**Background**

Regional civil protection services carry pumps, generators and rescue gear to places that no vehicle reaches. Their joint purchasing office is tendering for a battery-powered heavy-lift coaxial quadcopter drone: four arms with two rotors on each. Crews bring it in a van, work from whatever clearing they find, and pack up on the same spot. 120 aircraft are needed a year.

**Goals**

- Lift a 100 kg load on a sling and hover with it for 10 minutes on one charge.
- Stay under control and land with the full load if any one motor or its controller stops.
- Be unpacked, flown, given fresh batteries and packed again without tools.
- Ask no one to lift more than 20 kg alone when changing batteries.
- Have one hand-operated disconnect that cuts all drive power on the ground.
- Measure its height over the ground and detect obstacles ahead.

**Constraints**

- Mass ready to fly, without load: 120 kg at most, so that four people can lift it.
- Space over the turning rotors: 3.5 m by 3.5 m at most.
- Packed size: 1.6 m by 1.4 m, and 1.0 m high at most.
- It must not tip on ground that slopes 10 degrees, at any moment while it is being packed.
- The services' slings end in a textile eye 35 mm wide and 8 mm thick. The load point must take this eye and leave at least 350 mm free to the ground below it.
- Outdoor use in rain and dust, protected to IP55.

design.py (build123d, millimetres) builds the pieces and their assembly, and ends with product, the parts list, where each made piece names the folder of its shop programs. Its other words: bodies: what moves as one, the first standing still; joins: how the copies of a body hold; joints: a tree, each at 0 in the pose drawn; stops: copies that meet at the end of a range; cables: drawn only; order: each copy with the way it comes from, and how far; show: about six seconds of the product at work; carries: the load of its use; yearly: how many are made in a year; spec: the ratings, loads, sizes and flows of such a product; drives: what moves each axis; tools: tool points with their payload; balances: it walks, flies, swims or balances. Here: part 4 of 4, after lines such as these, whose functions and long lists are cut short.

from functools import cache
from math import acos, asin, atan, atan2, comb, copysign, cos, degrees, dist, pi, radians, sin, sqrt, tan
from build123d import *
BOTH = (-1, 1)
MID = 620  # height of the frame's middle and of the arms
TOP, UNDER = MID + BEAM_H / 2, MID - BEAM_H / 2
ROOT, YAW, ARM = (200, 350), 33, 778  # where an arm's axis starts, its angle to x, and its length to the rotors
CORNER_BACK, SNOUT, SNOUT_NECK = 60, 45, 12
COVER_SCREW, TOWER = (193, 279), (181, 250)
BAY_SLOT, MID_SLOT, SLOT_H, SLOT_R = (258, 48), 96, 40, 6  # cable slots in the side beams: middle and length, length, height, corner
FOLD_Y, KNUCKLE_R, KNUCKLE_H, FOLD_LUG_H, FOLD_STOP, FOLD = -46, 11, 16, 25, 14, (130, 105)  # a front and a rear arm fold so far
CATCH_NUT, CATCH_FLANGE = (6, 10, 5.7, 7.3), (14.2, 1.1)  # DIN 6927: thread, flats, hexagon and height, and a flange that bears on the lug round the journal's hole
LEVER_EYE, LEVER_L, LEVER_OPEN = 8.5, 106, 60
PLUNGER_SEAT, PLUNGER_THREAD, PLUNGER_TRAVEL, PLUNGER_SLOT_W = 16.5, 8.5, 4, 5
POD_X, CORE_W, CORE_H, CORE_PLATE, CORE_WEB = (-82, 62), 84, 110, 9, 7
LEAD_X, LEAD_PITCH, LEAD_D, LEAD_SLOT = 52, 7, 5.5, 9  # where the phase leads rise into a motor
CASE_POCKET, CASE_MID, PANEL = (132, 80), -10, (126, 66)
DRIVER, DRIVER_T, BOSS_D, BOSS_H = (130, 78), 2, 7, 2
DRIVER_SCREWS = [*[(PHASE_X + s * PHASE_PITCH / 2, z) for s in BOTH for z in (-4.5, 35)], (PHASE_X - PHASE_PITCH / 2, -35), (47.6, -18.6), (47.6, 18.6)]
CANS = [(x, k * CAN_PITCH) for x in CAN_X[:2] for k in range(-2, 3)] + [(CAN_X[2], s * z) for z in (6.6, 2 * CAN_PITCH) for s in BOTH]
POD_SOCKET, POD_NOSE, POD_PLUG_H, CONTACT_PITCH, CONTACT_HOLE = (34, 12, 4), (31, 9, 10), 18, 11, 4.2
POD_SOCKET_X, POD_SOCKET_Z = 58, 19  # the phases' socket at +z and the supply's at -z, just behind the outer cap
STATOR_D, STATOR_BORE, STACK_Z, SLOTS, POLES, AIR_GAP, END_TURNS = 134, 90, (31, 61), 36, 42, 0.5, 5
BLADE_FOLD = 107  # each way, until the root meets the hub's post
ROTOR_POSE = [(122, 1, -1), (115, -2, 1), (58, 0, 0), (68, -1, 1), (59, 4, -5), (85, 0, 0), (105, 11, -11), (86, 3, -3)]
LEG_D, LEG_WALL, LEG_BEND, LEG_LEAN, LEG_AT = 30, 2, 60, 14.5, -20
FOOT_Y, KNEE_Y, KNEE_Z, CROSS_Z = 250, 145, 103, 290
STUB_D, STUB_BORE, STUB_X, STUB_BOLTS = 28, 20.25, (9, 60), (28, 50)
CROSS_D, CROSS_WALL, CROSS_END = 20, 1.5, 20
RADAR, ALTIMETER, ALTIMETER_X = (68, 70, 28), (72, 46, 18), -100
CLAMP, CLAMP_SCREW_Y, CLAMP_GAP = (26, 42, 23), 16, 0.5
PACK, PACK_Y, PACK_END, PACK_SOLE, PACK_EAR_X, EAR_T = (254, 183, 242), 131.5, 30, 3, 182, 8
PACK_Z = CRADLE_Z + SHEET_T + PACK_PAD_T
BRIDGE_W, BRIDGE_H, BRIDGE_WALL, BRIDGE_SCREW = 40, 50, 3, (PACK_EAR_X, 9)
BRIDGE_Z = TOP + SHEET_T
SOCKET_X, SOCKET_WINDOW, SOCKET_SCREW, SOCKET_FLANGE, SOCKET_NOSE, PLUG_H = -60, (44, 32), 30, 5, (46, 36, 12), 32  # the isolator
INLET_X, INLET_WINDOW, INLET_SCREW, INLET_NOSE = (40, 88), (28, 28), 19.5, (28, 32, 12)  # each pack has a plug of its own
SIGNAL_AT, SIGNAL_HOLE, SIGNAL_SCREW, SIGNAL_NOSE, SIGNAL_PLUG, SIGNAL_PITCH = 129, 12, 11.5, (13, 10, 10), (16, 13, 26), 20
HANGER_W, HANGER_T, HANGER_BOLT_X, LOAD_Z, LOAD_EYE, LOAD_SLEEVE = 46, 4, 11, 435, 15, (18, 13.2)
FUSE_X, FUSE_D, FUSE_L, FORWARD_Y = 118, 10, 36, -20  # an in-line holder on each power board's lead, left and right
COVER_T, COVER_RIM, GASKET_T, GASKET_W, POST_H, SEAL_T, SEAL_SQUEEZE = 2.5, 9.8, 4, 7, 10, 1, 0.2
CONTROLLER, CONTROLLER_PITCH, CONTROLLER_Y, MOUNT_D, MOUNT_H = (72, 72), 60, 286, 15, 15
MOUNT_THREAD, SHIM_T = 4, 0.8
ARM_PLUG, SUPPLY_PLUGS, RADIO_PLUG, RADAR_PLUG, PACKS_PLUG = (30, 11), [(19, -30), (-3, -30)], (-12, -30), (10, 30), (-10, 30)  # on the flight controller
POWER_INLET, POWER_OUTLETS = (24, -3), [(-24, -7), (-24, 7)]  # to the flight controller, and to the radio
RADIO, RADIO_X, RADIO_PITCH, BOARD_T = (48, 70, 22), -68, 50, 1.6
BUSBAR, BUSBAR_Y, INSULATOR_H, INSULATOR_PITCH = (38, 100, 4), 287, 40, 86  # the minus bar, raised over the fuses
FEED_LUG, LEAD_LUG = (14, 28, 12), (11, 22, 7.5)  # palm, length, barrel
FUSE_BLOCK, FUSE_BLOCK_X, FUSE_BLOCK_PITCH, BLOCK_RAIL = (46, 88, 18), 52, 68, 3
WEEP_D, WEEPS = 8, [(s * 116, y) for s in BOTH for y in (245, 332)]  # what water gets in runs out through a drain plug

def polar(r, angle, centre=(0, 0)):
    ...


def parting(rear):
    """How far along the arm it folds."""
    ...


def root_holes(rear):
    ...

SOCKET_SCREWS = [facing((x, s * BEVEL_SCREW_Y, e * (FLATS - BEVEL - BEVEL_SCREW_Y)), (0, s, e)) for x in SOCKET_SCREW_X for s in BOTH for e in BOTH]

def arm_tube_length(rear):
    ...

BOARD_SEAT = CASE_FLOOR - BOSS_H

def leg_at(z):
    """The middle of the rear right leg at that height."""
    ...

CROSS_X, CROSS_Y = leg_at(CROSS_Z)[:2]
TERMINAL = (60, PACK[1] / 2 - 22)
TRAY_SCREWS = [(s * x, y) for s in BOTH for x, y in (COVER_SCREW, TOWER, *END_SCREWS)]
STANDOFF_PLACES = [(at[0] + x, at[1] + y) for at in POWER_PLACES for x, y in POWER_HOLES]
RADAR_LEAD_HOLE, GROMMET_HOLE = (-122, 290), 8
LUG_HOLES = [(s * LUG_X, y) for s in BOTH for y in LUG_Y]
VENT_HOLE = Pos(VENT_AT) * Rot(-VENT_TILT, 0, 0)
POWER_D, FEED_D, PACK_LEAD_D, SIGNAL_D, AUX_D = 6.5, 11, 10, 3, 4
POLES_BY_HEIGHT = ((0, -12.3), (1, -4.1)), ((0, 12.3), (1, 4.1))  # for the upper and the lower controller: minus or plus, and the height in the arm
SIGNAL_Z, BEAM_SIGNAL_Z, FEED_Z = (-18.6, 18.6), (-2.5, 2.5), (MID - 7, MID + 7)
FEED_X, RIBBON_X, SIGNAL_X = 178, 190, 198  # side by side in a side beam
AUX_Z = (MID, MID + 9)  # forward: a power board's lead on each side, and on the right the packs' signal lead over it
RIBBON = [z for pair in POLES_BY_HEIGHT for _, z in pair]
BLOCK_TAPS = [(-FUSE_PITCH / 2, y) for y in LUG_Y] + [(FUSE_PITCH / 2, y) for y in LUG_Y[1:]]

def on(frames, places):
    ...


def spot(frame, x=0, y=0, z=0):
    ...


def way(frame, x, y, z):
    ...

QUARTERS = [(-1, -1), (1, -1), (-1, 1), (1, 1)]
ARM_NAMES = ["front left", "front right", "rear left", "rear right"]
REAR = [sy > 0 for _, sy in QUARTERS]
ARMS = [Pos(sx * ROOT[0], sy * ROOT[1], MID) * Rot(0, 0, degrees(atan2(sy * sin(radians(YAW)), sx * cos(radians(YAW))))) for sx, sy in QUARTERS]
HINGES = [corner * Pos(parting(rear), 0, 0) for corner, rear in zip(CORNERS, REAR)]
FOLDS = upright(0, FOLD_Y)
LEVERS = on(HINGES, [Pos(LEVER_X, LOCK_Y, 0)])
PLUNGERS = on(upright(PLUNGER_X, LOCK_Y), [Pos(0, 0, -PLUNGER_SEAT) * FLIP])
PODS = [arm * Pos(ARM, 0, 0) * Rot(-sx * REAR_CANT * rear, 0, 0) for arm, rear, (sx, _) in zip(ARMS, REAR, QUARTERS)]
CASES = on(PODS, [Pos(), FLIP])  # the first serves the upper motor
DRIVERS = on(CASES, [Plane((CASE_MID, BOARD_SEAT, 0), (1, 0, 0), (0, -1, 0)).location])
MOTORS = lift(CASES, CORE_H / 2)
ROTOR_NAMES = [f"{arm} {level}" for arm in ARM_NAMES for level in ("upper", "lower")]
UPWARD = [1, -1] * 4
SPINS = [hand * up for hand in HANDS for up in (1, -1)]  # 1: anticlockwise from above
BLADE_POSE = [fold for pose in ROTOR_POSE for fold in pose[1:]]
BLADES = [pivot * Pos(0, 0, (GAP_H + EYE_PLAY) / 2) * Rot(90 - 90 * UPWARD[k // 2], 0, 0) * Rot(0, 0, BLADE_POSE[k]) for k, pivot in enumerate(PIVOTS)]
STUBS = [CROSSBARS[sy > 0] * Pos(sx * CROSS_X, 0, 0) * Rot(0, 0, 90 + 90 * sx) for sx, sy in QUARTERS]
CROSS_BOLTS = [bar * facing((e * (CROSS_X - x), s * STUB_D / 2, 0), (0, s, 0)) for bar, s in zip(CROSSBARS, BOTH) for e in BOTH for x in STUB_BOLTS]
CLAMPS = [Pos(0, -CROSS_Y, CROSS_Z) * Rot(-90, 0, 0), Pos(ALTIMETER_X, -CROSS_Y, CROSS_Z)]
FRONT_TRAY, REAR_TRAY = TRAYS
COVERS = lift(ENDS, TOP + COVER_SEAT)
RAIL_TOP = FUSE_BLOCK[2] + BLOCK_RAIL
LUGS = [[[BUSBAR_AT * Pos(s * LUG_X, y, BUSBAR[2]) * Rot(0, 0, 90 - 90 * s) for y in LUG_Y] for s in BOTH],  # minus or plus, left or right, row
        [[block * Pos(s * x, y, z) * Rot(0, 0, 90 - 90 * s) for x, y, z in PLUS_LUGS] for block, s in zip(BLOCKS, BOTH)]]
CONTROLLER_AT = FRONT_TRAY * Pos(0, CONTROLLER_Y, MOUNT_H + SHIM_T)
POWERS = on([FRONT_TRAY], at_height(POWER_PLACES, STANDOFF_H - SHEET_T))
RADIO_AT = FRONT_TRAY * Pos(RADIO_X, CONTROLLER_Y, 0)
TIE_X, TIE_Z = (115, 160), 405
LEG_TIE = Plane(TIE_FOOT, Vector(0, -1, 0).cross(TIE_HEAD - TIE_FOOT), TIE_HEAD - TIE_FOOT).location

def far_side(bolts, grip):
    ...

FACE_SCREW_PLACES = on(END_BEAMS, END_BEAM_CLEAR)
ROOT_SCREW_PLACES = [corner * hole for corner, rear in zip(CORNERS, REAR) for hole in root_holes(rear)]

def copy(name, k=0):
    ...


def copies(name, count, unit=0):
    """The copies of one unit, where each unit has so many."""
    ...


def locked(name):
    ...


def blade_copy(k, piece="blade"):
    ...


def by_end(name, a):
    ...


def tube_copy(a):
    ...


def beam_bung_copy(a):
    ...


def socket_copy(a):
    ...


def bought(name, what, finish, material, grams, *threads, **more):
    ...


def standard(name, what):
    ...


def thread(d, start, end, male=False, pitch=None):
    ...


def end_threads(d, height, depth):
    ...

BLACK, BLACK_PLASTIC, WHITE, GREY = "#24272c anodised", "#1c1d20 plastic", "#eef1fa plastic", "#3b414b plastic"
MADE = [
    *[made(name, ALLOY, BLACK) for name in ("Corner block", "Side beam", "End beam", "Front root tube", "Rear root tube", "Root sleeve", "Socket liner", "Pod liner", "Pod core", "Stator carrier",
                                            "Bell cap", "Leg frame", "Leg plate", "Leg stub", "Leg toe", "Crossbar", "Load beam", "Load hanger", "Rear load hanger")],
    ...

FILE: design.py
STANDARD = {
    "ISO7380 M3x6": ["Lens screw"],
    "ISO7380 M3x8": [locked("Controller screw"), locked("Board screw"), locked("Bay socket screw")],
    "ISO7380 M4x5": [locked("Mount screw")],
    "ISO7380 M4x6": [locked("Floor screw")],
    "ISO7380 M4x12": [locked("Cap screw"), locked("Case screw")],
    "ISO7380 M4x14": ["Guide bolt"],
    "ISO7380 M4x20": [locked("Radar screw")],
    "ISO7380 M4x35": ["Crossbar bolt"],
    "ISO7380 M5x8": [locked("Insulator screw"), locked("Blanking screw")],
    "ISO7380 M5x10": ["Cover screw, nylon patch", locked("Root screw")],
    "ISO7380 M5x12": [locked(f"{name} screw") for name in ("Frame", "Pod", "Cradle", "Tenon", "Busbar")],
    "ISO7380 M5x14": [locked("Socket screw")],
    "ISO7380 M5x16": [locked("Beam screw"), locked("Plate screw")],
    "ISO7380 M6x10": [locked("Lug screw"), locked("Fuse screw")],
    "ISO7380 M8x16": [locked("Pivot screw")],
    "ISO4762 M5x16": [locked("Hub screw"), locked("Leg screw"), locked("Tray screw")],
    "ISO4762 M5x25": [locked("Pinch screw")],
    "ISO4762 M6x16": [locked("Motor screw")],
    "ISO4762 M8x20": [locked("Shaft screw")],
    "ISO4762 M8x60": ["Hanger bolt"],
    "ISO10511 M4": ["Crossbar nut", "Guide nut"],
    "ISO7040 M8": ["Fold nut", "Hanger nut"],
    "ORING 33x2.5": ["Friction ring"],
    "CLINCH M6": ["Lug nut"],
    "NYLON M4": ["Board shim"],
    "STANDOFF M3x8": ["Board standoff"],
    "BEARING 6004": ["Base bearing inner ring", "Base bearing outer ring"],  # both bearings with rubber seals on each side
    "BEARING 6204": ["Top bearing inner ring", "Top bearing outer ring"]}
MOTOR = "frameless brushless outrunner motor 142 x 30, 36 slots, 42 poles, 68 V, 45 rpm/V, 19 N m, 10 kW peak, varnished windings"
LASHING = "lashing strap 25 x 1500, polyester webbing with a cam buckle, 2.5 kN"
PLUNGER = "mini index plunger M8x1, sprung pin 4, travel 4, knob 14"
BATTERY = ("lithium battery pack 18S 68.4 V 41 Ah, 360 A lasting and 650 A for 10 s, with protection board, 500 A fuse, thermistor, CAN, on-button, "
           "transistor output switch with 1.5 s of pre-charge through 4.7 ohm, and interlock input")
POD_POWER = "100 V 100 A and 200 A for 10 s, keyed and latched"
PACK_POWER = "100 V 350 A a contact and 700 A for 10 s, keyed and latched"
RADAR_THREADS = [thread(4, (0, s * CLAMP_SCREW_Y, 0), (0, s * CLAMP_SCREW_Y, -9)) for s in BOTH]
UNITS = [
    bought("Front arm tube", f"roll-wrapped carbon fibre tube 60 x 55 x {arm_tube_length(False)}, ground, cut and drilled", "#26292e plastic", "carbon fibre", 445),
    *[bought(f"Rear {side} arm tube", f"roll-wrapped carbon fibre tube 60 x 55 x {arm_tube_length(True)}, ground, cut and drilled {side}-handed", "#26292e plastic", "carbon fibre", 385) for side in ("left", "right")],
    bought("Fold bolt", "shoulder screw 10 x 50, M8, ISO 7379, 12.9", "blackened steel", "alloy steel 12.9", 45.1, thread(8, (0, 0, -2.8), (0, 0, -13), True)),
    bought("Lever pin", "hardened dowel pin 8 m6 x 45, steel, ISO 8734", "steel", "hardened steel", 17.6),
    bought("Catch nut", "all-metal flange lock nut M6, class 8, zinc plated, DIN 6927", "zinc steel", "steel, class 8", 4, thread(CATCH_NUT[0], (0, 0, 0), (0, 0, CATCH_NUT[3]))),
    bought("Clamp plug", "tapered silicone blanking plug for a 9.5 mm hole", "black rubber", "silicone", 0.7),
    bought("Fold bush", "flanged composite bush 10 x 12 x 12, flange 18", "bronze", "steel", 4.2),
    bought("Roller bush", "wrapped composite bush 10 x 12 x 12", "bronze", "steel", 3.2),
    bought("Plunger body", PLUNGER, "blackened steel", "steel", 6, thread(8, (0, 0, 0), (0, 0, -PLUNGER_THREAD), True, 1)),
    bought("Plunger pin", PLUNGER, BLACK_PLASTIC, "steel", 6),
    *[bought(name, "ultra-soft silicone thermal pad 68 x 31 x 2.5, 6 W/mK, adhesive on both faces", "grey rubber", "silicone", 15) for name in ("Thermal pad", "Capacitor pad")],
    bought("Pod bumper", "self-adhesive rubber bumper 30 x 8 x 5", "black rubber", "rubber EPDM", 1.2),
    bought("Arm strap", LASHING, "black fabric", "fabric", 35, flexible=True), bought("Strap buckle", LASHING, "blackened steel", "zinc", 40),
    *[bought(f"{name} edge strip", f"rubber edge strip, channel for a 2.5 mm panel, cut to {2 * (length + SLOT_H) - 10}", "black rubber", "rubber EPDM", grams)
      for name, length, grams in (("Mid", MID_SLOT, 3.7), ("Bay", BAY_SLOT[1], 2.4))],
    bought("Link capacitor", "high-ripple electrolytic capacitor 390 uF 100 V, 12.5 x 40, 125 C, 4.1 A ripple", "#22305a plastic", "aluminium", 7.5),
    *[bought(f"{name} {half}", f"{kind} {half}, {poles}, {POD_POWER}", "#d9a520 plastic", "PA6", grams) for name, poles in (("Phase", "three poles"), ("Supply", "two poles and three signal pins"))
      for half, kind, grams in (("socket", "board", 11), ("plug", "cable", 14))],
    bought("Motor stator", MOTOR, "steel", "laminated silicon steel", 780), bought("Motor winding", MOTOR, "copper", "copper", 620),
    bought("Rotor magnets", MOTOR, "nickel", "neodymium", 300),
    bought("Wave washer", "wave spring washer for bearing 6004, 41.6 x 35 x 0.5, 75 N", "blackened steel", "spring steel", 1.6, flexible=True),
    bought("Circlip", "bore circlip DIN 472 47 x 1.75, groove 49.5 x 1.85", "blackened steel", "spring steel", 6.5, flexible=True),
    bought("Forward radar", "obstacle radar 77 GHz, 12 V 3 W, CAN, IP67", BLACK_PLASTIC, "PBT", 140, *RADAR_THREADS),
    bought("Height radar", "radar altimeter 77 GHz, 12 V 2 W, CAN, IP67", BLACK_PLASTIC, "PBT", 80, *RADAR_THREADS),
    *[bought(f"{end} {part}", f"{BATTERY}, {hand} handle", *made_of) for end, hand in (("Front", "left"), ("Rear", "right"))
      for part, *made_of in (("battery pack", "#8f8d8a paint", "aluminium", 15100), ("pack frame", BLACK_PLASTIC, "PA6", 1200))],
    bought("Bay socket", f"panel isolator socket, four contacts and two pilot contacts, {PACK_POWER}", BLACK_PLASTIC, "PA6", 190),
    bought("Main plug", f"isolator switch plug with pull handle, bridging four contacts and, last, two pilot contacts, {PACK_POWER}", BLACK_PLASTIC, "PA6", 240),
    bought("Pack socket", f"panel power socket, two poles and two pilot contacts, {PACK_POWER}", BLACK_PLASTIC, "PA6", 85),
    bought("Pack plug", f"battery plug, two poles and a pilot bridge that mates last, {PACK_POWER}", BLACK_PLASTIC, "PA6", 80),
    bought("Signal socket", "twin panel signal socket, 2 x 6 pins, 30 V 2 A, keyed and latched", BLACK_PLASTIC, "PA6", 18),
    bought("Signal plug", "signal plug, 6 pins, 30 V 2 A, keyed and latched", BLACK_PLASTIC, "PA6", 6),
    bought("Pack pin", "ball lock pin 6 x 20, round handle, stainless", "blackened steel", "stainless steel", 16),
    bought("Load pin", "load-rated ball lock pin 12 x 50, round handle, hardened stainless, 50 kN in double shear", "stainless steel", "stainless steel", 90),
    bought("Drain plug", "snap-in drain plug for an 8 mm hole, 2 mm panel, with sintered insert, IP55", BLACK_PLASTIC, "TPE", 0.5),
    bought("Pack buffer", "push-in rubber buffer 18 x 6 for an 8 mm hole, 2 mm panel", "black rubber", "rubber EPDM", 2),
    *[bought(f"{name} tie", "cable tie 3.6 x 140, nylon, 180 N", BLACK_PLASTIC, "PA6", 0.6, flexible=True) for name in ("Crossbar", "Leg")],
    *[bought(f"{name} fuse block", f"four-way block for bolt-down fuses, common rail fed from the {name.lower()}, M6, 125 V 300 A", BLACK_PLASTIC, "PA6", 125,
             *[thread(6, (s * x, y, RAIL_TOP), (s * x, y, RAIL_TOP - 10)) for x, y in BLOCK_TAPS], *[thread(5, (0, e * FUSE_BLOCK_PITCH / 2, 0), (0, e * FUSE_BLOCK_PITCH / 2, 9)) for e in BOTH])
      for name, s in zip(("Left", "Right"), BOTH)],
    bought("Motor fuse", "bolt-down fuse 100 A 125 V DC, breaks 10 kA, M6 at 30 mm", "tin", "copper", 5),
    bought("Fuse holder", "sealed in-line fuse holder in a self-adhesive stand-off clip, with a 5 x 20 fuse, 4 A 125 V DC", BLACK_PLASTIC, "PA6", 8),
    bought("Rubber mount", "rubber buffer mount 15 x 15 M4, two tapped holes, 55 Shore A, 57 N/mm", "black rubber", "rubber NR", 7, *end_threads(4, MOUNT_H, MOUNT_THREAD)),
    bought("Radio", "radio link and RTK satellite receiver module with two-antenna heading, 12 V 8 W", BLACK, "aluminium", 110, *[thread(4, (0, s * RADIO_PITCH / 2, 0), (0, s * RADIO_PITCH / 2, 7)) for s in BOTH]),
    bought("Antenna", "helical antenna 26 x 52 for satellites and radio link, M5 stud", BLACK_PLASTIC, "PBT", 25, thread(5, (0, 0, 0), (0, 0, -10), True)),
    bought("High insulator", f"busbar standoff insulator 14 x {INSULATOR_H}, M5, 600 V", "#a3281e plastic", "bakelite", 16, *end_threads(5, INSULATOR_H, 9)),
    bought("Breather vent", "snap-in breather vent for an 8 mm hole, with membrane, IP67", "#c4c9d4 plastic", "TPE", 1),
    bought("Grommet", "rubber grommet for an 8 mm hole, 4 mm cable, 2 mm panel", "black rubber", "rubber EPDM", 0.5),
    bought("Sealing washer", "rubber sealing washer 5 x 10 x 1", "black rubber", "rubber EPDM", 0.1),
    bought("Cable lug", "tinned copper cable lug 35 mm2, M6", "tin", "copper", 12),
    bought("Lead lug", "tinned copper cable lug 10 mm2, M6", "tin", "copper", 4),
    bought("Cover post", "male-female hexagon standoff M5 x 10 + 8, 8 across flats, brass", "brass", "brass", 4.64, thread(5, (0, 0, -1.2), (0, 0, -8), True), thread(5, (0, 0, POST_H), (0, 0, 1.5)))]
PIECES = {**{name: entry for piece in MADE + UNITS for name, entry in piece.items()}, **{name: standard(name, what) for what, names in STANDARD.items() for name in names}}

# ---------------------------------------------------------------- what moves

ARM_PIECES = {"Fold bush": 2, "Catch pin": 1, "Catch roller": 1, "Roller bush": 1, locked("Pod screw"): 2, "Link capacitor": 2 * len(CANS), "Phase socket": 2, "Supply socket": 2, "Phase plug": 2, "Supply plug": 2,
              "Catch nut": 1, "Plunger body": 1, "Socket liner": 1, "Pod liner": 1, locked("Socket screw"): len(SOCKET_SCREWS), "Pod core": 1, locked("Pinch screw"): 2, "Inner cap": 1,
              "Outer cap": 1, locked("Cap screw"): 8, "Controller case": 2, locked("Case screw"): 8, "Thermal pad": 2, "Motor controller board": 2, locked("Controller screw"): 2 * len(DRIVER_SCREWS), "Lamp lens": 2,
              "Lens screw": 2, "Motor guard": 2, "Stator carrier": 2, locked("Motor screw"): 8, "Motor stator": 2, "Motor winding": 2, "Wave washer": 2, "Base bearing outer ring": 2,
              "Top bearing outer ring": 2, "Circlip": 2, "Clamp plug": 2, "Pod bung": 1, "Phase bung": 2, "Collar seal": 1, "Capacitor pad": 2, "Pod bumper": 2}
ROTOR_PIECES = {"Motor shaft": 1, "Base bearing inner ring": 1, "Top bearing inner ring": 1, "Bearing spacer": 1, "Rotor ring": 1, "Rotor magnets": 1, "Bell cap": 1,
                locked("Shaft screw"): 1, "Propeller hub": 1, locked("Hub screw"): 4, "Pivot sleeve": 2, "Friction ring": 2, "Pivot washer": 4, "Hub plate": 1, locked("Plate screw"): 2, locked("Pivot screw"): 2}
BLADE_NAMES = [f"{rotor} blade {n}" for rotor in ROTOR_NAMES for n in (1, 2)]
PARKED = {f"{name} rotor": spin * (90 - pose[0]) for name, spin, pose in zip(ROTOR_NAMES, SPINS, ROTOR_POSE)}  # hubs square to the arms
STOWED = {name: (90, -90)[k % 2] - BLADE_POSE[k] for k, name in enumerate(BLADE_NAMES)}  # blades back along the arms
CATCHES_OUT = {f"{name} catch": PLUNGER_TRAVEL for name in ARM_NAMES}
# Packing up: the packs stay in until the arms are folded and strapped, one side after the other, front arm first; it then stands on a slope of 19 deg throughout.
# Both front arms folded first, with the packs out as well, leave it about 12 deg on its toes; the bent feet alone would leave 2.
FOLD_ORDER = (0, 2, 1, 3)

BODIES, JOINTS, STOPS, DRIVES, JOINS = {"frame": copies("Leg frame", 2)}, [], [], [], []
for a, name in enumerate(ARM_NAMES):
    arm, fold, lever, catch = (f"{name} {what}" for what in ("arm", "fold", "lever", "catch"))
    base, socket, tube, root = copy("Hinge base", a), socket_copy(a), tube_copy(a), by_end("root tube", a)
    BODIES[arm] = [tube, socket, *[c for piece, n in ARM_PIECES.items() for c in copies(piece, n, a)]]
    BODIES[lever], BODIES[catch] = [copy("Lock lever", a)], [copy("Plunger pin", a)]
    stowed = {joint: value for joint, value in {**PARKED, **STOWED}.items() if joint.startswith(name)}
    JOINTS += [  # the lock holds an arm open, and a strap holds it folded
        {"name": fold, "type": "hinge", "on": "frame", "moves": arm, "at": spot(FOLDS[a]), "axis": way(HINGES[a], 0, 0, -1), "range": [0, FOLD[REAR[a]]],
         "after": {catch: PLUNGER_TRAVEL, lever: LEVER_OPEN, **stowed}, "holds_by": [copy("Lock lever", a), copy("Catch roller", a)]},
        {"name": catch, "type": "slide", "on": arm, "moves": catch, "at": spot(PLUNGERS[a]), "axis": [0, 0, -1], "range": [0, PLUNGER_TRAVEL], "holds_by": [copy("Plunger pin", a), copy("Plunger body", a)]},
        {"name": lever, "type": "hinge", "on": "frame", "moves": lever, "at": spot(LEVERS[a]), "axis": way(HINGES[a], 0, 0, 1), "range": [0, LEVER_OPEN],
         "after": {catch: PLUNGER_TRAVEL}, "holds_by": [copy("Plunger pin", a), copy("Lock lever", a)]}]
    STOPS += [{"joint": fold, "at": end, "between": [socket, base]} for end in (0, FOLD[REAR[a]])]
    STOPS += [{"joint": lever, "at": end, "between": [copy("Lock lever", a), other]} for end, other in ((0, socket), (LEVER_OPEN, base))]
    JOINS += [[root, copy("Corner block", a), "glue"], [root, base, "glue"], [tube, socket, "glue"], [tube, copy("Pod core", a), "clamp"], [copy("Lever pin", a), base, "press"],
              *[[bush, socket, "press"] for bush in copies("Fold bush", 2, a)], *[[copy(liner, a), tube, "glue"] for liner in ("Socket liner", "Pod liner")],
              *[[copy(piece, a), copy("Leg frame", a % 2), "weld"] for piece in ("Leg plate", "Leg stub", "Leg toe")]]
    side = copy("Side beam", a % 2)
    JOINS += [[copy("Corner block", a), beam, "glue"] for beam in (side, copy("End beam", a // 2))]  # epoxy carries the arm's bending into the beams
    JOINS += [[plug, copy("Pod core", a), "press"] for plug in copies("Clamp plug", 2, a)]
    JOINS += [[copy("Roller bush", a), copy("Catch roller", a), "press"]]
    JOINS += [[copy("Plunger body", a), socket, "glue"]]  # screwed in with thread lock
    JOINS += [[one, other, "glue"] for one, other in (  # bedded in sealant, not in epoxy
        (beam_bung_copy(a), side), (copy("Root bung", a), root), (copy("Pod bung", a), copy("Pod liner", a)),
        (copy("Rear tray" if REAR[a] else "Front tray"), side), *[(bung, copy("Pod core", a)) for bung in copies("Phase bung", 2, a)])]
    cases, caps = copies("Controller case", 2, a), [copy("Inner cap", a), copy("Outer cap", a)]
    JOINS += [[lid, copy("Pod core", a), "glue"] for lid in cases + caps + copies("Motor guard", 2, a)] + [[cap, case, "glue"] for cap in caps for case in cases]  # screwed down on a film of sealant that peels off
for m, name in enumerate(ROTOR_NAMES):
    rotor = f"{name} rotor"
    BODIES[rotor] = [c for piece, n in ROTOR_PIECES.items() for c in copies(piece, n, m)]
    JOINTS.append({"name": rotor, "type": "hinge", "on": f"{ARM_NAMES[m // 2]} arm", "moves": rotor, "at": spot(MOTORS[m], z=STACK_Z[0]), "axis": way(PODS[m // 2], 0, 0, SPINS[m])})
    DRIVES.append({"joint": rotor, "by": [copy("Motor stator", m), copy("Rotor magnets", m)], "rated": 19, "peak": 40, "speed": 14400, "brake": False})
    JOINS += [[copy(one, m), copy(other, m), how] for one, other, how in (
        ("Motor stator", "Stator carrier", "glue"), ("Rotor magnets", "Rotor ring", "glue"), ("Rotor ring", "Bell cap", "glue"), ("Top bearing outer ring", "Stator carrier", "press"),
        ("Top bearing inner ring", "Motor shaft", "press"), ("Base bearing inner ring", "Motor shaft", "press"), ("Thermal pad", "Controller case", "glue"),
        ("Thermal pad", "Motor controller board", "glue"), ("Lamp lens", "Controller case", "glue"), ("Phase socket", "Motor controller board", "solder"),
        ("Supply socket", "Motor controller board", "solder"), ("Phase plug", "Phase socket", "snap"), ("Supply plug", "Supply socket", "snap"),
        ("Capacitor pad", "Controller case", "glue"), ("Capacitor pad", "Motor controller board", "glue"), ("Pod bumper", "Controller case", "glue"),
        ("Base bearing outer ring", "Stator carrier", "glue"))]  # retaining compound sets with the wave washer's preload on the ring
    JOINS += [[can, copy("Motor controller board", m), "solder"] for can in copies("Link capacitor", len(CANS), m)]  # and staked to each other with silicone
    JOINS += [[sleeve, copy("Propeller hub", m), "press"] for sleeve in copies("Pivot sleeve", 2, m)]
for k, name in enumerate(BLADE_NAMES):
    ends = [s * BLADE_FOLD - BLADE_POSE[k] for s in BOTH]
    BODIES[name] = [blade_copy(k), blade_copy(k, "blade core")]
    JOINS.append([*BODIES[name], "overmould"])
    JOINTS.append({"name": name, "type": "hinge", "on": f"{ROTOR_NAMES[k // 2]} rotor", "moves": name, "at": spot(BLADES[k]), "axis": way(BLADES[k], 0, 0, 1), "range": ends,
                   "holds_by": [copy("Pivot washer", 2 * k + 1), blade_copy(k)]})
    STOPS += [{"joint": name, "at": end, "between": [blade_copy(k), copy("Propeller hub", k // 2)]} for end in ends]
JOINS += [[standoff, "Front tray-1", "press"] for standoff in copies("Board standoff", len(STANDOFF_PLACES))] + [[pad, "Cradle-1", "glue"] for pad in copies("Pack pad", 2)]
JOINS += [[copy("Nut bar", k), copy("Side beam", k), "glue"] for k in range(2)] + [[nut, "Busbar-1", "press"] for nut in copies("Lug nut", len(LUG_HOLES))]
JOINS += [[copy("Cover gasket", e), copy("End beam", e), "glue"] for e in range(2)] + [["Breather vent-1", "Front cover-1", "snap"]]
JOINS += [[copy("Radar clamp", k), "Crossbar-1", "clamp"] for k in range(2)] + [[holder, "Load beam-1", "glue"] for holder in copies("Fuse holder", 2)]
JOINS += [["Load pin-1", "Rear load hanger-1", "snap"]]
JOINS += [[plug, copy(f"{end} tray"), "snap"] for e, end in enumerate(("Front", "Rear")) for plug in copies("Drain plug", len(WEEPS), e)]
JOINS += [["Main plug-1", "Bay socket-1", "snap"], ["Leg tie-1", "Leg frame-2", "tie"], *[[strap, "Crossbar-2", "tie"] for strap in copies("Arm strap", 4)]]
for k in range(2):
    JOINS += [[copy("Pack plug", k), copy("Pack socket", k), "snap"], [copy("Signal plug", k), "Signal socket-1", "snap"], [copy("Pack buffer", k), "Cradle-1", "snap"],
              [copy("Crossbar tie", k), "Crossbar-1", "tie"], *[[copy("Pack pin", pin), copy("Nut bar", k), "snap"] for pin in (k, 3 - k)]]

# ---------------------------------------------------------------- order of assembly

UP, DOWN = [0, 0, 1], [0, 0, -1]


def put(names, source=None, travel=0):
    return {"put": [names] if isinstance(names, str) else list(names), **({"from": list(source), "travel": travel} if source else {})}


def group(name, steps, source, travel):
    """Built aside, and then put in as one."""
    return [{"group": name, "steps": steps}, put(f"@{name}", source, travel)]


def driven(name, places, first=0, travel=20):
    """Screws, each along its own axis; those that lie alike go in one step."""
    steps = {}
    for k, place in enumerate(places):
        steps.setdefault(tuple(round(v, 5) + 0 for v in way(place, 0, 0, 1)), []).append(copy(name, first + k))
    return [put(names, source, travel) for source, names in steps.items()]


def frame_steps():
    strips = [put([copy("Mid edge strip", k), *copies("Bay edge strip", 2, k)], (-s, 0, 0), 10) for k, s in enumerate(BOTH)]
    steps = [put(copies("Side beam", 2)), put(copies("Nut bar", 2), (0, 1, 0), 530), put(map(beam_bung_copy, (0, 1)), (0, -1, 0), 120), put(map(beam_bung_copy, (2, 3)), (0, 1, 0), 120), *strips]
    for e, (end, s) in enumerate(zip(("front", "rear"), BOTH)):
        corners = [put(copy("Corner block", 2 * e + k), (sx, 0, 0), 135) for k, sx in enumerate(BOTH)]
        steps += group(f"{end} end", [put(copy("End beam", e)), *corners, *driven(locked("Frame screw"), FACE_SCREW_PLACES[8 * e:8 * e + 8], 8 * e)], (0, s, 0), 130)
    front = [put("Front tray-1"), put(copies("Drain plug", len(WEEPS)), DOWN, 12), put(copies("Board standoff", len(STANDOFF_PLACES)), DOWN, 12), put([*copies("Rubber mount", 4), "Radio-1", "Grommet-1"], UP, 30), put(copies(locked("Floor screw"), 2) + copies(locked("Mount screw"), 4), DOWN, 12),
             put(copies("Board shim", 4), UP, 10), put(["Flight controller board-1", *copies("Power board", 2)], UP, 30), put(copies(locked("Mount screw"), 4, 1) + copies(locked("Board screw"), len(STANDOFF_PLACES)), UP, 20)]
    rear = [put("Rear tray-1"), put(copies("Drain plug", len(WEEPS), 1), DOWN, 12), put([*copies("High insulator", 2), "Left fuse block-1", "Right fuse block-1"], UP, 30), put(copies(locked("Insulator screw"), 6), DOWN, 12),
            put(copies("Motor fuse", 8), UP, 20), put(copies(locked("Fuse screw"), 8), UP, 20)]
    lugs = lambda pole: [put(copies("Cable lug", 2, pole) + copies("Lead lug", 8, pole), UP, 30), put(copies(locked("Lug screw"), 10, pole), UP, 20)]
    rear += [*lugs(1), *group("minus bar", [put("Busbar-1"), put(copies("Lug nut", 10), DOWN, 10)], UP, 40), put(copies(locked("Busbar screw"), 2), UP, 20), *lugs(0)]
    return [*steps, *group("avionics", front, DOWN, 90), *group("distribution", rear, DOWN, 90), put(copies(locked("Tray screw"), 2 * len(TRAY_SCREWS)), DOWN, 25),
            put(copies("Cover post", 6) + copies("Antenna", 2) + copies(locked("Tenon screw"), 8) + copies(locked("Blanking screw"), 8), UP, 20)]


def gear_steps():
    def welded(k):
        corners = (k, k + 2)
        return {"group": f"leg {k + 1}", "steps": [put(copy("Leg frame", k)), *[put(copy("Leg plate", a), UP, 20) for a in corners],
                                                  *[put(copy("Leg stub", a), way(STUBS[a], 1, 0, 0), 30) for a in corners],
                                                  put([copy("Leg toe", a) for a in corners], (BOTH[k], 0, 0), 30)]}
    steps = [welded(0), put("@leg 1"), put(copies("Crossbar", 2), (1, 0, 0), 60), welded(1), put("@leg 2", (1, 0, 0), 60), *driven("Crossbar bolt", CROSS_BOLTS, travel=45),
             *driven("Crossbar nut", far_side(CROSS_BOLTS, STUB_D), travel=15)]
    for k, name in enumerate(("Forward radar-1", "Height radar-1")):
        out = way(CLAMPS[k], 0, 0, 1)
        steps += [put(copy("Radar clamp", k), out, 30), put(name, [-v for v in out], 30), put(copies(locked("Radar screw"), 2, k), out, 30)]
    beside = [{"put": copies(locked("Leg screw"), 4, a)[k::2], "path": [[0, 0, -30], way(ARMS[a], 0, 300 * s, 0)]} for a in range(4) for k, s in enumerate(BOTH)]
    return [*group("landing gear", steps, DOWN, 60), *beside, {"put": [*copies("Crossbar tie", 2), "Leg tie-1"], "in_place": "tied"},
            {"put": copies("Arm strap", 4), "in_place": "wound"}, put(copies("Strap buckle", 4), UP, 15)]


def bay_steps():
    beam = [put("Load beam-1"), put(["Bay socket-1", *copies("Pack socket", 2), "Signal socket-1"], UP, 60), put(copies(locked("Bay socket screw"), 8), UP, 20),
            put(copies("Hanger sleeve", 2), (0, -1, 0), 50), put("Load hanger-1", (0, -1, 0), 20), put("Rear load hanger-1", (0, 1, 0), 20), put(copies("Hanger bolt", 2), (0, -1, 0), 70), put(copies("Hanger nut", 2), (0, 1, 0), 20),
            put(copies("Fuse holder", 2), DOWN, 20)]
    cradle = [put("Cradle-1"), put([*copies("Pack pad", 2), "Pack guide-1"], UP, 200), put(copies("Guide bolt", 4), DOWN, 20), put(copies("Guide nut", 4), UP, 30)]
    return [*group("cradle", cradle, UP, 220), put(copies(locked("Cradle screw"), 8), UP, 20), *[put(copy("Pack buffer", k), (0, s, 0), 10) for k, s in enumerate(BOTH)],
            *group("load beam", beam, UP, 250), put(copies(locked("Beam screw"), 4), UP, 20), put("Load sleeve-1", DOWN, 40), put("Load pin-1", (0, -1, 0), 75)]


def motor_steps(m):
    out, back, board = way(MOTORS[m], 0, 0, 1), way(MOTORS[m], 0, 0, -1), way(DRIVERS[m], 0, 0, 1)
    outside = [-v for v in board]
    one = lambda name: copy(name, m)
    rings = lambda name: [one(f"{name} bearing inner ring"), one(f"{name} bearing outer ring")]
    carrier = [put(one("Stator carrier")), put(one("Wave washer"), out, 65), put(rings("Base"), out, 65), put(one("Bearing spacer"), out, 50), put(rings("Top"), out, 25),
               put(one("Circlip"), out, 10), put(one("Motor shaft"), back, 85), put([one("Motor stator"), one("Motor winding")], out, 60)]
    bell = [put(one("Rotor ring")), put(one("Rotor magnets"), back, 40), put(one("Bell cap"), out, 20)]
    stuffed = [put(one("Motor controller board")), put([*copies("Link capacitor", len(CANS), m), one("Phase socket"), one("Supply socket")], board, 10)]
    case = [put(one("Controller case")), put([one("Thermal pad"), one("Capacitor pad")], board, 25), *group(f"board {m + 1}", stuffed, board, 25), put(copies(locked("Controller screw"), len(DRIVER_SCREWS), m), board, 50),
            put([one("Lamp lens"), one("Pod bumper")], outside, 10), put(one("Lens screw"), outside, 15)]
    return [put(one("Phase bung"), out, 15), put(one("Motor guard"), out, 20), *group(f"stator {m + 1}", carrier, out, 40), put(copies(locked("Motor screw"), 4, m), out, 80), *group(f"bell {m + 1}", bell, out, 60),
            put(one(locked("Shaft screw")), out, 30), *group(f"controller {m + 1}", case, outside, 50), put(copies(locked("Case screw"), 4, m), outside, 30),
            {"put": [one("Phase plug"), one("Supply plug")], "path": [[12 * v for v in board], way(MOTORS[m], 40, 0, 0)]}]


def arm_steps(a):
    out, back, rear = way(ARMS[a], 1, 0, 0), way(ARMS[a], -1, 0, 0), REAR[a]
    one = lambda name: copy(name, a)
    first = sum(len(root_holes(r)) for r in REAR[:a])
    root = [put(by_end("root tube", a), out, 80), put(one("Root bung"), out, 40), *[put(copy("Root sleeve", a - 2), out, 170) for _ in range(rear)], put(one("Hinge base"), out, 90),
            *driven(locked("Root screw"), ROOT_SCREW_PLACES[first:first + len(root_holes(rear))], first)]
    arm = [put(tube_copy(a)), put(one("Socket liner"), back, 75), put(one("Pod liner"), out, 75), put(one("Pod bung"), out, 25), put(one("Inner cap"), out, 100), put(one("Collar seal"), out, 95),
           put(socket_copy(a), back, 85), *driven(locked("Socket screw"), on([HINGES[a]], SOCKET_SCREWS), len(SOCKET_SCREWS) * a), put(copy("Fold bush", 2 * a), UP, 15), put(copy("Fold bush", 2 * a + 1), DOWN, 15),
           *group(f"roller {a + 1}", [put(one("Catch roller")), put(one("Roller bush"), UP, 15)], way(HINGES[a], 0, 1, 0), 25), put(one("Catch pin"), way(HINGES[a], 0, 0, 1), 65), put(one("Catch nut"), way(HINGES[a], 0, 0, -1), 15),
           put(one("Pod core"), out, 90), put(copies(locked("Pod screw"), 2, a), way(PODS[a], 0, -1, 0), 20), put(copies(locked("Pinch screw"), 2, a), way(PODS[a], 0, 0, 1), 75), put(copies("Clamp plug", 2, a), way(PODS[a], 0, 0, 1), 15),
           put(copies(locked("Cap screw"), 4, 2 * a), back, 20), *motor_steps(2 * a), *motor_steps(2 * a + 1), put(one("Outer cap"), out, 20), put(copies(locked("Cap screw"), 4, 2 * a + 1), out, 20)]
    return [*root, *group(f"arm {a + 1}", arm, out, 40), put(one("Fold bolt"), UP, 85), put(one("Fold nut"), DOWN, 20), put(one("Lock lever"), way(HINGES[a], 0, 1, 0), 30),
            put(one("Lever pin"), UP, 55), put([one("Plunger body"), one("Plunger pin")], DOWN, 30)]


def propeller_steps(m):
    out = way(MOTORS[m], 0, 0, 1)
    washers = copies("Pivot washer", 4, m)
    moulded = lambda k: group(f"blade {k + 1}", [put(blade_copy(k, "blade core")), put(blade_copy(k), out, 30)], out, 40)
    steps = [put(copy("Propeller hub", m)), put(copies("Pivot sleeve", 2, m), [-v for v in out], 40), put(copies("Friction ring", 2, m), out, 25), put(washers[0::2], out, 25),
             *moulded(2 * m), *moulded(2 * m + 1), put(washers[1::2], out, 20), put(copy("Hub plate", m), out, 15), put(copies(locked("Plate screw"), 2, m) + copies(locked("Pivot screw"), 2, m), out, 40)]
    return [*group(f"propeller {m + 1}", steps, out, 30), put(copies(locked("Hub screw"), 4, m), out, 30)]


def closing_steps():
    steps = []
    for e, end in enumerate(("Front", "Rear")):
        steps += [put(copy("Cover gasket", e), UP, 60), put(copy(f"{end} cover"), UP, 80), put([copy(f"{end} battery pack"), copy(f"{end} pack frame")], UP, 280)]
    return [*steps, put("Breather vent-1", way(COVERS[0] * VENT_HOLE, 0, 0, 1), 15), put(copies("Sealing washer", 6), UP, 10),
            put(copies("Cover screw, nylon patch", 6) + copies("Pack pin", 4), UP, 30), put([*copies("Pack plug", 2), *copies("Signal plug", 2), "Main plug-1"], UP, 30)]


ORDER = [*frame_steps(), *bay_steps(), *gear_steps(), *[step for a in range(4) for step in arm_steps(a)], *[step for m in range(8) for step in propeller_steps(m)], *closing_steps()]


# The thin leads' keyed plugs, the boots on the lugs and the braided sleeve over each fold aren't drawn
RIBBON_Y, SIGNAL_Y = (252, 271.5), (262, 277.5)  # where they leave a side beam, at the front and at the rear
FEED_Y = 262  # the feeds turn so late that their bend stands clear of the slot's edge strip
SLACK_R, SLACK_TURNS, SLACK_X = 20.5, (52, -76, 76, -76, 76, -76, 76, -76, 52), 80  # the leads snake in the arm tube: 112 mm spare for the 104 mm that the fold draws

CORD_D, CORD_Z = 3, 23  # an elastic cord, tied to the bundle before and behind the waves, pulls it back in as the arm opens
PLUG_TOP = BOARD_T + 4.5
RED, DARK = "red rubber", "black rubber"


def cable(d, finish, corners):
    """From (body, point) corners, each rounded to three diameters or more."""
    points = [Vector(*point) for _, point in corners]
    legs = [b - a for a, b in zip(points, points[1:])]
    through = [(corners[0][0], points[0], legs[0])]
    for (body, _), point, before, after in zip(corners[1:], points[1:], legs, legs[1:]):
        reach = 3.05 * d * tan(radians(before.get_angle(after)) / 2)
        ends = [(body, point - before.normalized() * reach, before), (body, point + after.normalized() * reach, after)]
        through += ends[(ends[0][1] - through[-1][1]).dot(before.normalized()) < 1 or reach < 0.1:]
    through += [(corners[-1][0], points[-1], legs[-1])][(points[-1] - through[-1][1]).length < 1:]
    return {"d": d, "finish": finish, "through": [[body, [round(v, 2) for v in point], [round(v, 4) for v in along.normalized()]] for body, point, along in through]}


def fixed(*points):
    return [("frame", point) for point in points]


def along_arm(a, z, behind=42):
    """From so far behind the corner block, into its bore and across the hinge."""
    hinge = parting(REAR[a])
    return fixed(spot(ARMS[a], -CORNER_BACK - behind, 0, z), spot(ARMS[a], hinge - 40, 0, z)) + [(f"{ARM_NAMES[a]} arm", spot(ARMS[a], hinge + 40, 0, z))]


def with_slack(lead, a, z):
    """Waves from crest to crest, between the hinge and the pod."""
    x, y, waves = parting(REAR[a]) + SLACK_X, 0, []
    for turn in (0, *SLACK_TURNS):
        for heading in (turn, 0) if turn else (0,):
            x, y = x + SLACK_R * abs(sin(radians(turn))), y + copysign(SLACK_R * (1 - cos(radians(turn))), turn)
            waves.append([f"{ARM_NAMES[a]} arm", spot(ARMS[a], x, y, z), way(ARMS[a], *polar(1, heading), 0)])
    first = [body for body, *_ in lead["through"]].index(f"{ARM_NAMES[a]} arm") + 1
    return {**lead, "through": lead["through"][:first] + waves + lead["through"][first:]}


def in_pod(m, *points):
    return [(f"{ARM_NAMES[m // 2]} arm", spot(CASES[m], *point)) for point in points]


def into_pod(m, z, contact):
    """Through the bung, between the two banks of capacitors, and round into the supply plug."""
    x, y, height = at_plug(-1, contact)
    return in_pod(m, (POD_X[0] + 20, 0, UPWARD[m] * z), (2, 0, UPWARD[m] * z), (x, 0, height), (x, y, height))


def at_plug(side, contact):
    """The back of a pod's plug, with the contacts counted from the middle of the pod."""
    return CASE_MID + POD_SOCKET_X, BOARD_SEAT - DRIVER_T - POD_SOCKET[2] - POD_PLUG_H, side * (POD_SOCKET_Z + (contact - 1) * CONTACT_PITCH)


def lug_end(pole, sx, row):
    _, length, barrel = LEAD_LUG if row else FEED_LUG
    return spot(LUGS[pole][sx > 0][row], length, 0, barrel / 2)


def supply_lead(m, pole, z):
    a, sx = m // 2, QUARTERS[m // 2][0]
    x, y, height = start = lug_end(pole, sx, 2 + 2 * REAR[a] - m % 2)
    way_out = [start, (x + sx * 12 if pole else sx * 100, y, height)]
    if z == min(RIBBON):  # down between two rows, and under the other three
        way_out[1:] = [(sx * 50, y, height), (sx * 84, y + 8.5, height - 6), (sx * 112, y + 8.5, MID + z - 5)]
    if not REAR[a]:
        way_out += [(sx * x, y, MID + z) for x, y in ((145, RIBBON_Y[1]), (RIBBON_X, RIBBON_Y[1]), (RIBBON_X, -RIBBON_Y[0]), (114, -RIBBON_Y[0]))]
    return with_slack(cable(POWER_D, (DARK, RED)[pole], fixed(*way_out) + along_arm(a, z, 0 if REAR[a] else 42) + into_pod(m, z, 1 - pole)), a, z)


def signal_lead(m):
    a, (sx, sy), z = m // 2, QUARTERS[m // 2], SIGNAL_Z[m % 2]
    start = spot(CONTROLLER_AT, -sx * ARM_PLUG[0], -sy * ARM_PLUG[1] + 3.2 * (m % 2) - 1.6, PLUG_TOP)
    over, beam = MID + 18 + 3.5 * (m % 2), MID + BEAM_SIGNAL_Z[m % 2]
    if REAR[a]:
        way_on = [(122, -SIGNAL_Y[0], over), (150, -SIGNAL_Y[0], beam), (SIGNAL_X, -SIGNAL_Y[0], beam), (SIGNAL_X, SIGNAL_Y[1], beam), (156, SIGNAL_Y[1], beam), (136, 285, MID + z)]
    else:
        way_on = [(98, -306, over), (122, -312, MID + z)]
    way_out = [start, (*start[:2], over), *[(sx * x, y, height) for x, y, height in way_on]]
    return with_slack(cable(SIGNAL_D, "grey rubber", fixed(*way_out) + along_arm(a, z, 22 if REAR[a] else 0) + into_pod(m, z, 2)), a, z)


def gathering_cord(a):
    start, end, tied = parting(REAR[a]) + SLACK_X - 6, ARM + POD_X[0] - 10, SIGNAL_Z[1]
    points = [(start, SIGNAL_D, tied), (start + 20, 0, CORD_Z), (end - 20, 0, CORD_Z), (end, SIGNAL_D, tied)]
    return cable(CORD_D, "white rubber", [(f"{ARM_NAMES[a]} arm", spot(ARMS[a], *point)) for point in points])


def phase_lead(m, k):
    x, y, z = at_plug(1, k)
    slot = (k - 1) * LEAD_PITCH
    return cable(LEAD_D, DARK, in_pod(m, (LEAD_X, slot, CORE_H / 2 + STACK_Z[0] - END_TURNS), (LEAD_X, slot, z), (x, y, z)))


SOCKET_FOOT, POLE_Y, CONTACT_X = BRIDGE_Z - 2, 7, (SOCKET_X + 13, SOCKET_X - 13)  # under the load beam; the isolator's two inlets, and its two outlets
LANES = [MID + 1 - 14 * k for k in range(4)]


def link(k):
    """From a pack's plus to the isolator."""
    y, z = (POLE_Y, -POLE_Y)[k], LANES[k]
    return cable(FEED_D, RED, fixed((INLET_X[k], POLE_Y, SOCKET_FOOT), (INLET_X[k], POLE_Y, z), *[(20, POLE_Y, z)] * k, (CONTACT_X[0], y, z), (CONTACT_X[0], y, SOCKET_FOOT)))


def feed(pole, sx):
    """Minus from a pack's socket to the bar, plus from the isolator to a fuse block."""
    x, y, z, end = CONTACT_X[1] if pole else INLET_X[sx > 0], POLE_Y if pole else -POLE_Y, FEED_Z[1 - pole], lug_end(pole, sx, 0)
    if (sx > 0) != pole:
        dip = [(x, y, SOCKET_FOOT), (x, y, min(z, LANES[0]))]
    elif pole:
        dip = [(x, -y, SOCKET_FOOT), (x, -y, LANES[2]), (10, y, LANES[2]), (100, y, LANES[2])]
    else:
        dip = [(x, y, SOCKET_FOOT), (x, y, LANES[3]), (-70, y, LANES[3]), (-135, y, z)]
    return cable(FEED_D, (DARK, RED)[pole], fixed(*dip, (sx * FEED_X, y, z), (sx * FEED_X, FEED_Y, z), (sx * 130, FEED_Y, z), (sx * 85, *end[1:]), end))


def pack_loop(x, s, plug, d, top, finish):
    outlet, high = s * (PACK_Y - TERMINAL[1] + 4), BRIDGE_Z + BRIDGE_H + SOCKET_FLANGE + plug[2]
    return cable(d, finish, fixed((x, outlet, PACK_Z + PACK[2] + 3), (x, outlet, top), (*plug[:2], top), (*plug[:2], high)))


def to_front_bay(sx, z):
    return [(sx * FEED_X, FORWARD_Y, z), (sx * FEED_X, -242, z), (sx * 120, -242, z + 5)]


def power_leads(k):
    """Plus through a fuse holder and minus beside it, then as one lead to a power board: the first from the isolator, the second from the rear pack's socket."""
    s, inlet = BOTH[k], spot(POWERS[k], *POWER_INLET, PLUG_TOP + 4)
    plus = [(INLET_X[1] - 11, 0, SOCKET_FOOT), (INLET_X[1] - 11, 0, 642), (INLET_X[1] - 11, FORWARD_Y, MID)] if k else [(SOCKET_X, -13, SOCKET_FOOT), (SOCKET_X, FORWARD_Y, MID)]
    minus = [(INLET_X[k] + 9, -11, SOCKET_FOOT), (INLET_X[k] + 9, -15, 640), *[(0, -17, 644), (SOCKET_X - 10, -18, 650)] * (not k)]
    beside = [(s * (FUSE_X + 6), -14, 642), (s * (FUSE_X + FUSE_L / 2 + 2), FORWARD_Y + 1, MID + 3)]
    across_bay = [(-60, -242, MID + 5)] * k
    return [cable(SIGNAL_D, RED, fixed(*plus, (s * (FUSE_X - FUSE_L / 2), FORWARD_Y, MID))), cable(SIGNAL_D, DARK, fixed(*minus, *beside)),
            cable(AUX_D, DARK, fixed((s * (FUSE_X + FUSE_L / 2), FORWARD_Y, MID), *to_front_bay(s, AUX_Z[0]), *across_bay, (*inlet[:2], MID + 5), inlet))]


def interlock_lead(start, end):
    """A pair under the load beam, from one socket's pilot contacts to the next."""
    return cable(SIGNAL_D, "white rubber", fixed((*start, SOCKET_FOOT), (start[0], 16.5, 641), (end[0], 16.5, 641), (*end, SOCKET_FOOT)))


def jumper(start, end, top, lean=0):
    return cable(SIGNAL_D, "grey rubber", fixed(start, (start[0], start[1] + lean, top), (*end[:2], top), end))


def beside_leg(z, inside):
    x, y, _ = leg_at(z)
    return x - inside, -y, z


RADIO_TOP = [spot(RADIO_AT, x, y, RADIO[2]) for x, y in ((-12, -22), (12, -22), (12, 0), (0, 22), (0, 25.5))]
RADAR_SIDE, RADAR_WAY = -CROSS_Y - CROSS_D / 2 - 8, spot(FRONT_TRAY, *RADAR_LEAD_HOLE)[:2]
RADAR_PLUG_AT, PACKS_PLUG_AT = [spot(CONTROLLER_AT, *plug, PLUG_TOP) for plug in (RADAR_PLUG, PACKS_PLUG)]
PILOTS = [(SIGNAL_AT, 3), *[(x + s * 9, 11) for x in INLET_X[::-1] for s in (1, -1)], (SOCKET_X, 13)]

# Rails: two packs, 68.4 V, each with its own 500 A fuse, plug and 35 mm2 leads for half of the 420 A in laden hover and 1,160 A for seconds. The main plug joins both
#   plus leads to the two fuse blocks; pulled, it cuts every drive. Both minus leads go straight to the minus bar.
#   Every plug mates dead: a pack's outlet is off until its button is pressed, and it starts only if the interlock loop is closed, which runs through the pilot contacts
#   of both pack plugs and the main plug. It then charges the 44 mF of the eight links through 4.7 ohm for 1.5 s (16 A, 7 time constants), and closes its switch on
#   less than 2 V. An open loop turns a pack off only while it gives less than 5 A, so never in flight.
#   Each of the eight controller boards has a 100 A fuse and a 10 mm2 pair, 53 A lasting and 145 A for seconds, so that a fault stops one motor only.
#   Each board drives its motor by three 10 mm2 phase leads, 90 A lasting and 190 A for seconds, finds the rotor's angle from the shunts, and lights its own lamp.
#   There are no brakes, encoders or fans.
#   Two power boards take 68.4 V, 0.3 A each, with nothing in common: each has its own tap, 4 A fuse, lead through its own side beam, plug, 2 A fuse and converters.
#   Each gives 12 V, 1 A twice: to a socket of its own on the flight controller, and through a diode to the radio. Either board alone keeps both running.
#   The radars hang on the first, behind a resettable fuse, so that a short outside the bay leaves the second alone.
#   The flight controller commands each controller board by a line of its own into an optocoupler, so no motor current can return through it.
#   It reaches the radars by one CAN bus, the packs by another, and the radio, with its motor cut and two antennas, by a serial lead.
CABLES = [
    *[supply_lead(m, pole, z) for m in range(8) for pole, z in POLES_BY_HEIGHT[m % 2]],
    *[phase_lead(m, k) for m in range(8) for k in range(3)],
    *[signal_lead(m) for m in range(8)],
    *[feed(pole, sx) for pole in range(2) for sx in BOTH],
    *[link(k) for k in range(2)],
    *[gathering_cord(a) for a in range(4)],
    *[pack_loop(outlet + e * 6, s, (x + e * 6, 0, PLUG_H), PACK_LEAD_D, top, DARK) for outlet, x, s, top in zip((46, 78), INLET_X, BOTH, (800, 778)) for e in BOTH],
    *[pack_loop(TERMINAL[0] + 2, s, (SIGNAL_AT, s * SIGNAL_PITCH / 2, SIGNAL_PLUG[2]), SIGNAL_D, 795, "white rubber") for s in BOTH],
    *[interlock_lead(start, end) for start, end in zip(PILOTS[::2], PILOTS[1::2])],
    *[lead for k in range(2) for lead in power_leads(k)],
    cable(AUX_D, DARK, fixed((SIGNAL_AT + 2, -2, SOCKET_FOOT), (SIGNAL_AT + 2, -2, 645), (150, FORWARD_Y, AUX_Z[1] + 6), *to_front_bay(1, AUX_Z[1]), (20, -242, MID + 14), (*PACKS_PLUG_AT[:2], MID + 14), PACKS_PLUG_AT)),
    *[jumper(spot(power, *POWER_OUTLETS[0], PLUG_TOP), spot(CONTROLLER_AT, *plug, PLUG_TOP), MID + 3 * k) for k, (power, plug) in enumerate(zip(POWERS, SUPPLY_PLUGS))],
    *[jumper(spot(power, *POWER_OUTLETS[1], PLUG_TOP), end, MID + 26, 3) for power, end in zip(POWERS, RADIO_TOP[3:])],
    jumper(spot(CONTROLLER_AT, *RADIO_PLUG, PLUG_TOP), RADIO_TOP[2], MID + 8),
    *[cable(SIGNAL_D, DARK, fixed((sx * (TOWER[0] - 13), -TOWER[1], TOP + 5), (sx * 145, -TOWER[1], TOP + 5), (sx * 115, 6 - TOWER[1], TOP - 4), (*end[:2], TOP - 4), end)) for sx, end in zip((1, -1), RADIO_TOP)],
    cable(AUX_D, DARK, fixed((RADAR[0] / 2, RADAR_SIDE, CROSS_Z + 14), (60, RADAR_SIDE, CROSS_Z + 14), (100, -CROSS_Y, CROSS_Z + 13), (TIE_X[1] + 24, -CROSS_Y, CROSS_Z + 13),
                             *[spot(LEG_TIE, LEG_D / 2 + 3, 0, z) for z in (-20, 20)], beside_leg(505, 20),
                             beside_leg(UNDER - 18, 24), (*RADAR_WAY, UNDER - 16), (*RADAR_WAY, UNDER + 14), (108, -331, UNDER + 14), (65, -331, MID + 8), (*RADAR_PLUG_AT[:2], MID + 8), RADAR_PLUG_AT)),
    cable(AUX_D, DARK, fixed((ALTIMETER_X + ALTIMETER[0] / 2, -CROSS_Y - 12, CROSS_Z - 15), (-54, -CROSS_Y - 12, CROSS_Z - 15), (-44, RADAR_SIDE, CROSS_Z - 12), (-RADAR[0] / 2, RADAR_SIDE, CROSS_Z - 12)))]

product = {
    "name": "Heavy-lift coaxial quadcopter drone",
    "yearly": 120,
    "pieces": PIECES,
    "bodies": BODIES,
    "joins": JOINS,
    "joints": JOINTS,
    "stops": STOPS,
    "drives": DRIVES,
    "tools": [{"on": "Load sleeve-1", "at": [0, 0, LOAD_Z], "payload_kg": 100}],
    "carries": [{"on": ["Load sleeve-1"], "newtons": 981}],
    "balances": True,
    "cables": CABLES,
    "order": ORDER,
    "show": [{"move": {rotor: 1440 + angle for rotor, angle in PARKED.items()}, "seconds": 3, "steady": True},
             {"move": {**STOWED, **CATCHES_OUT}, "seconds": 0.8},
             {"move": {f"{name} lever": LEVER_OPEN for name in ARM_NAMES}, "seconds": 0.3},
             *[{"move": {f"{ARM_NAMES[a]} fold": FOLD[REAR[a]]}, "seconds": 0.55} for a in FOLD_ORDER],
             {"move": dict.fromkeys(CATCHES_OUT, 0), "seconds": 0.2}],
    "spec": {"volts": 68.4, "watts": 29000, "rpm": 1770, "run_hours": 0.17, "ip": 55, "use": "outdoor",  # in hover with 100 kg; at 2,400 rpm the rotors lift 1.9 times that weight
             "loads": [{"on": "Pod core-1", "newtons": 935, "way": UP}],  # full thrust of a pair
             "grams": 94000},
}
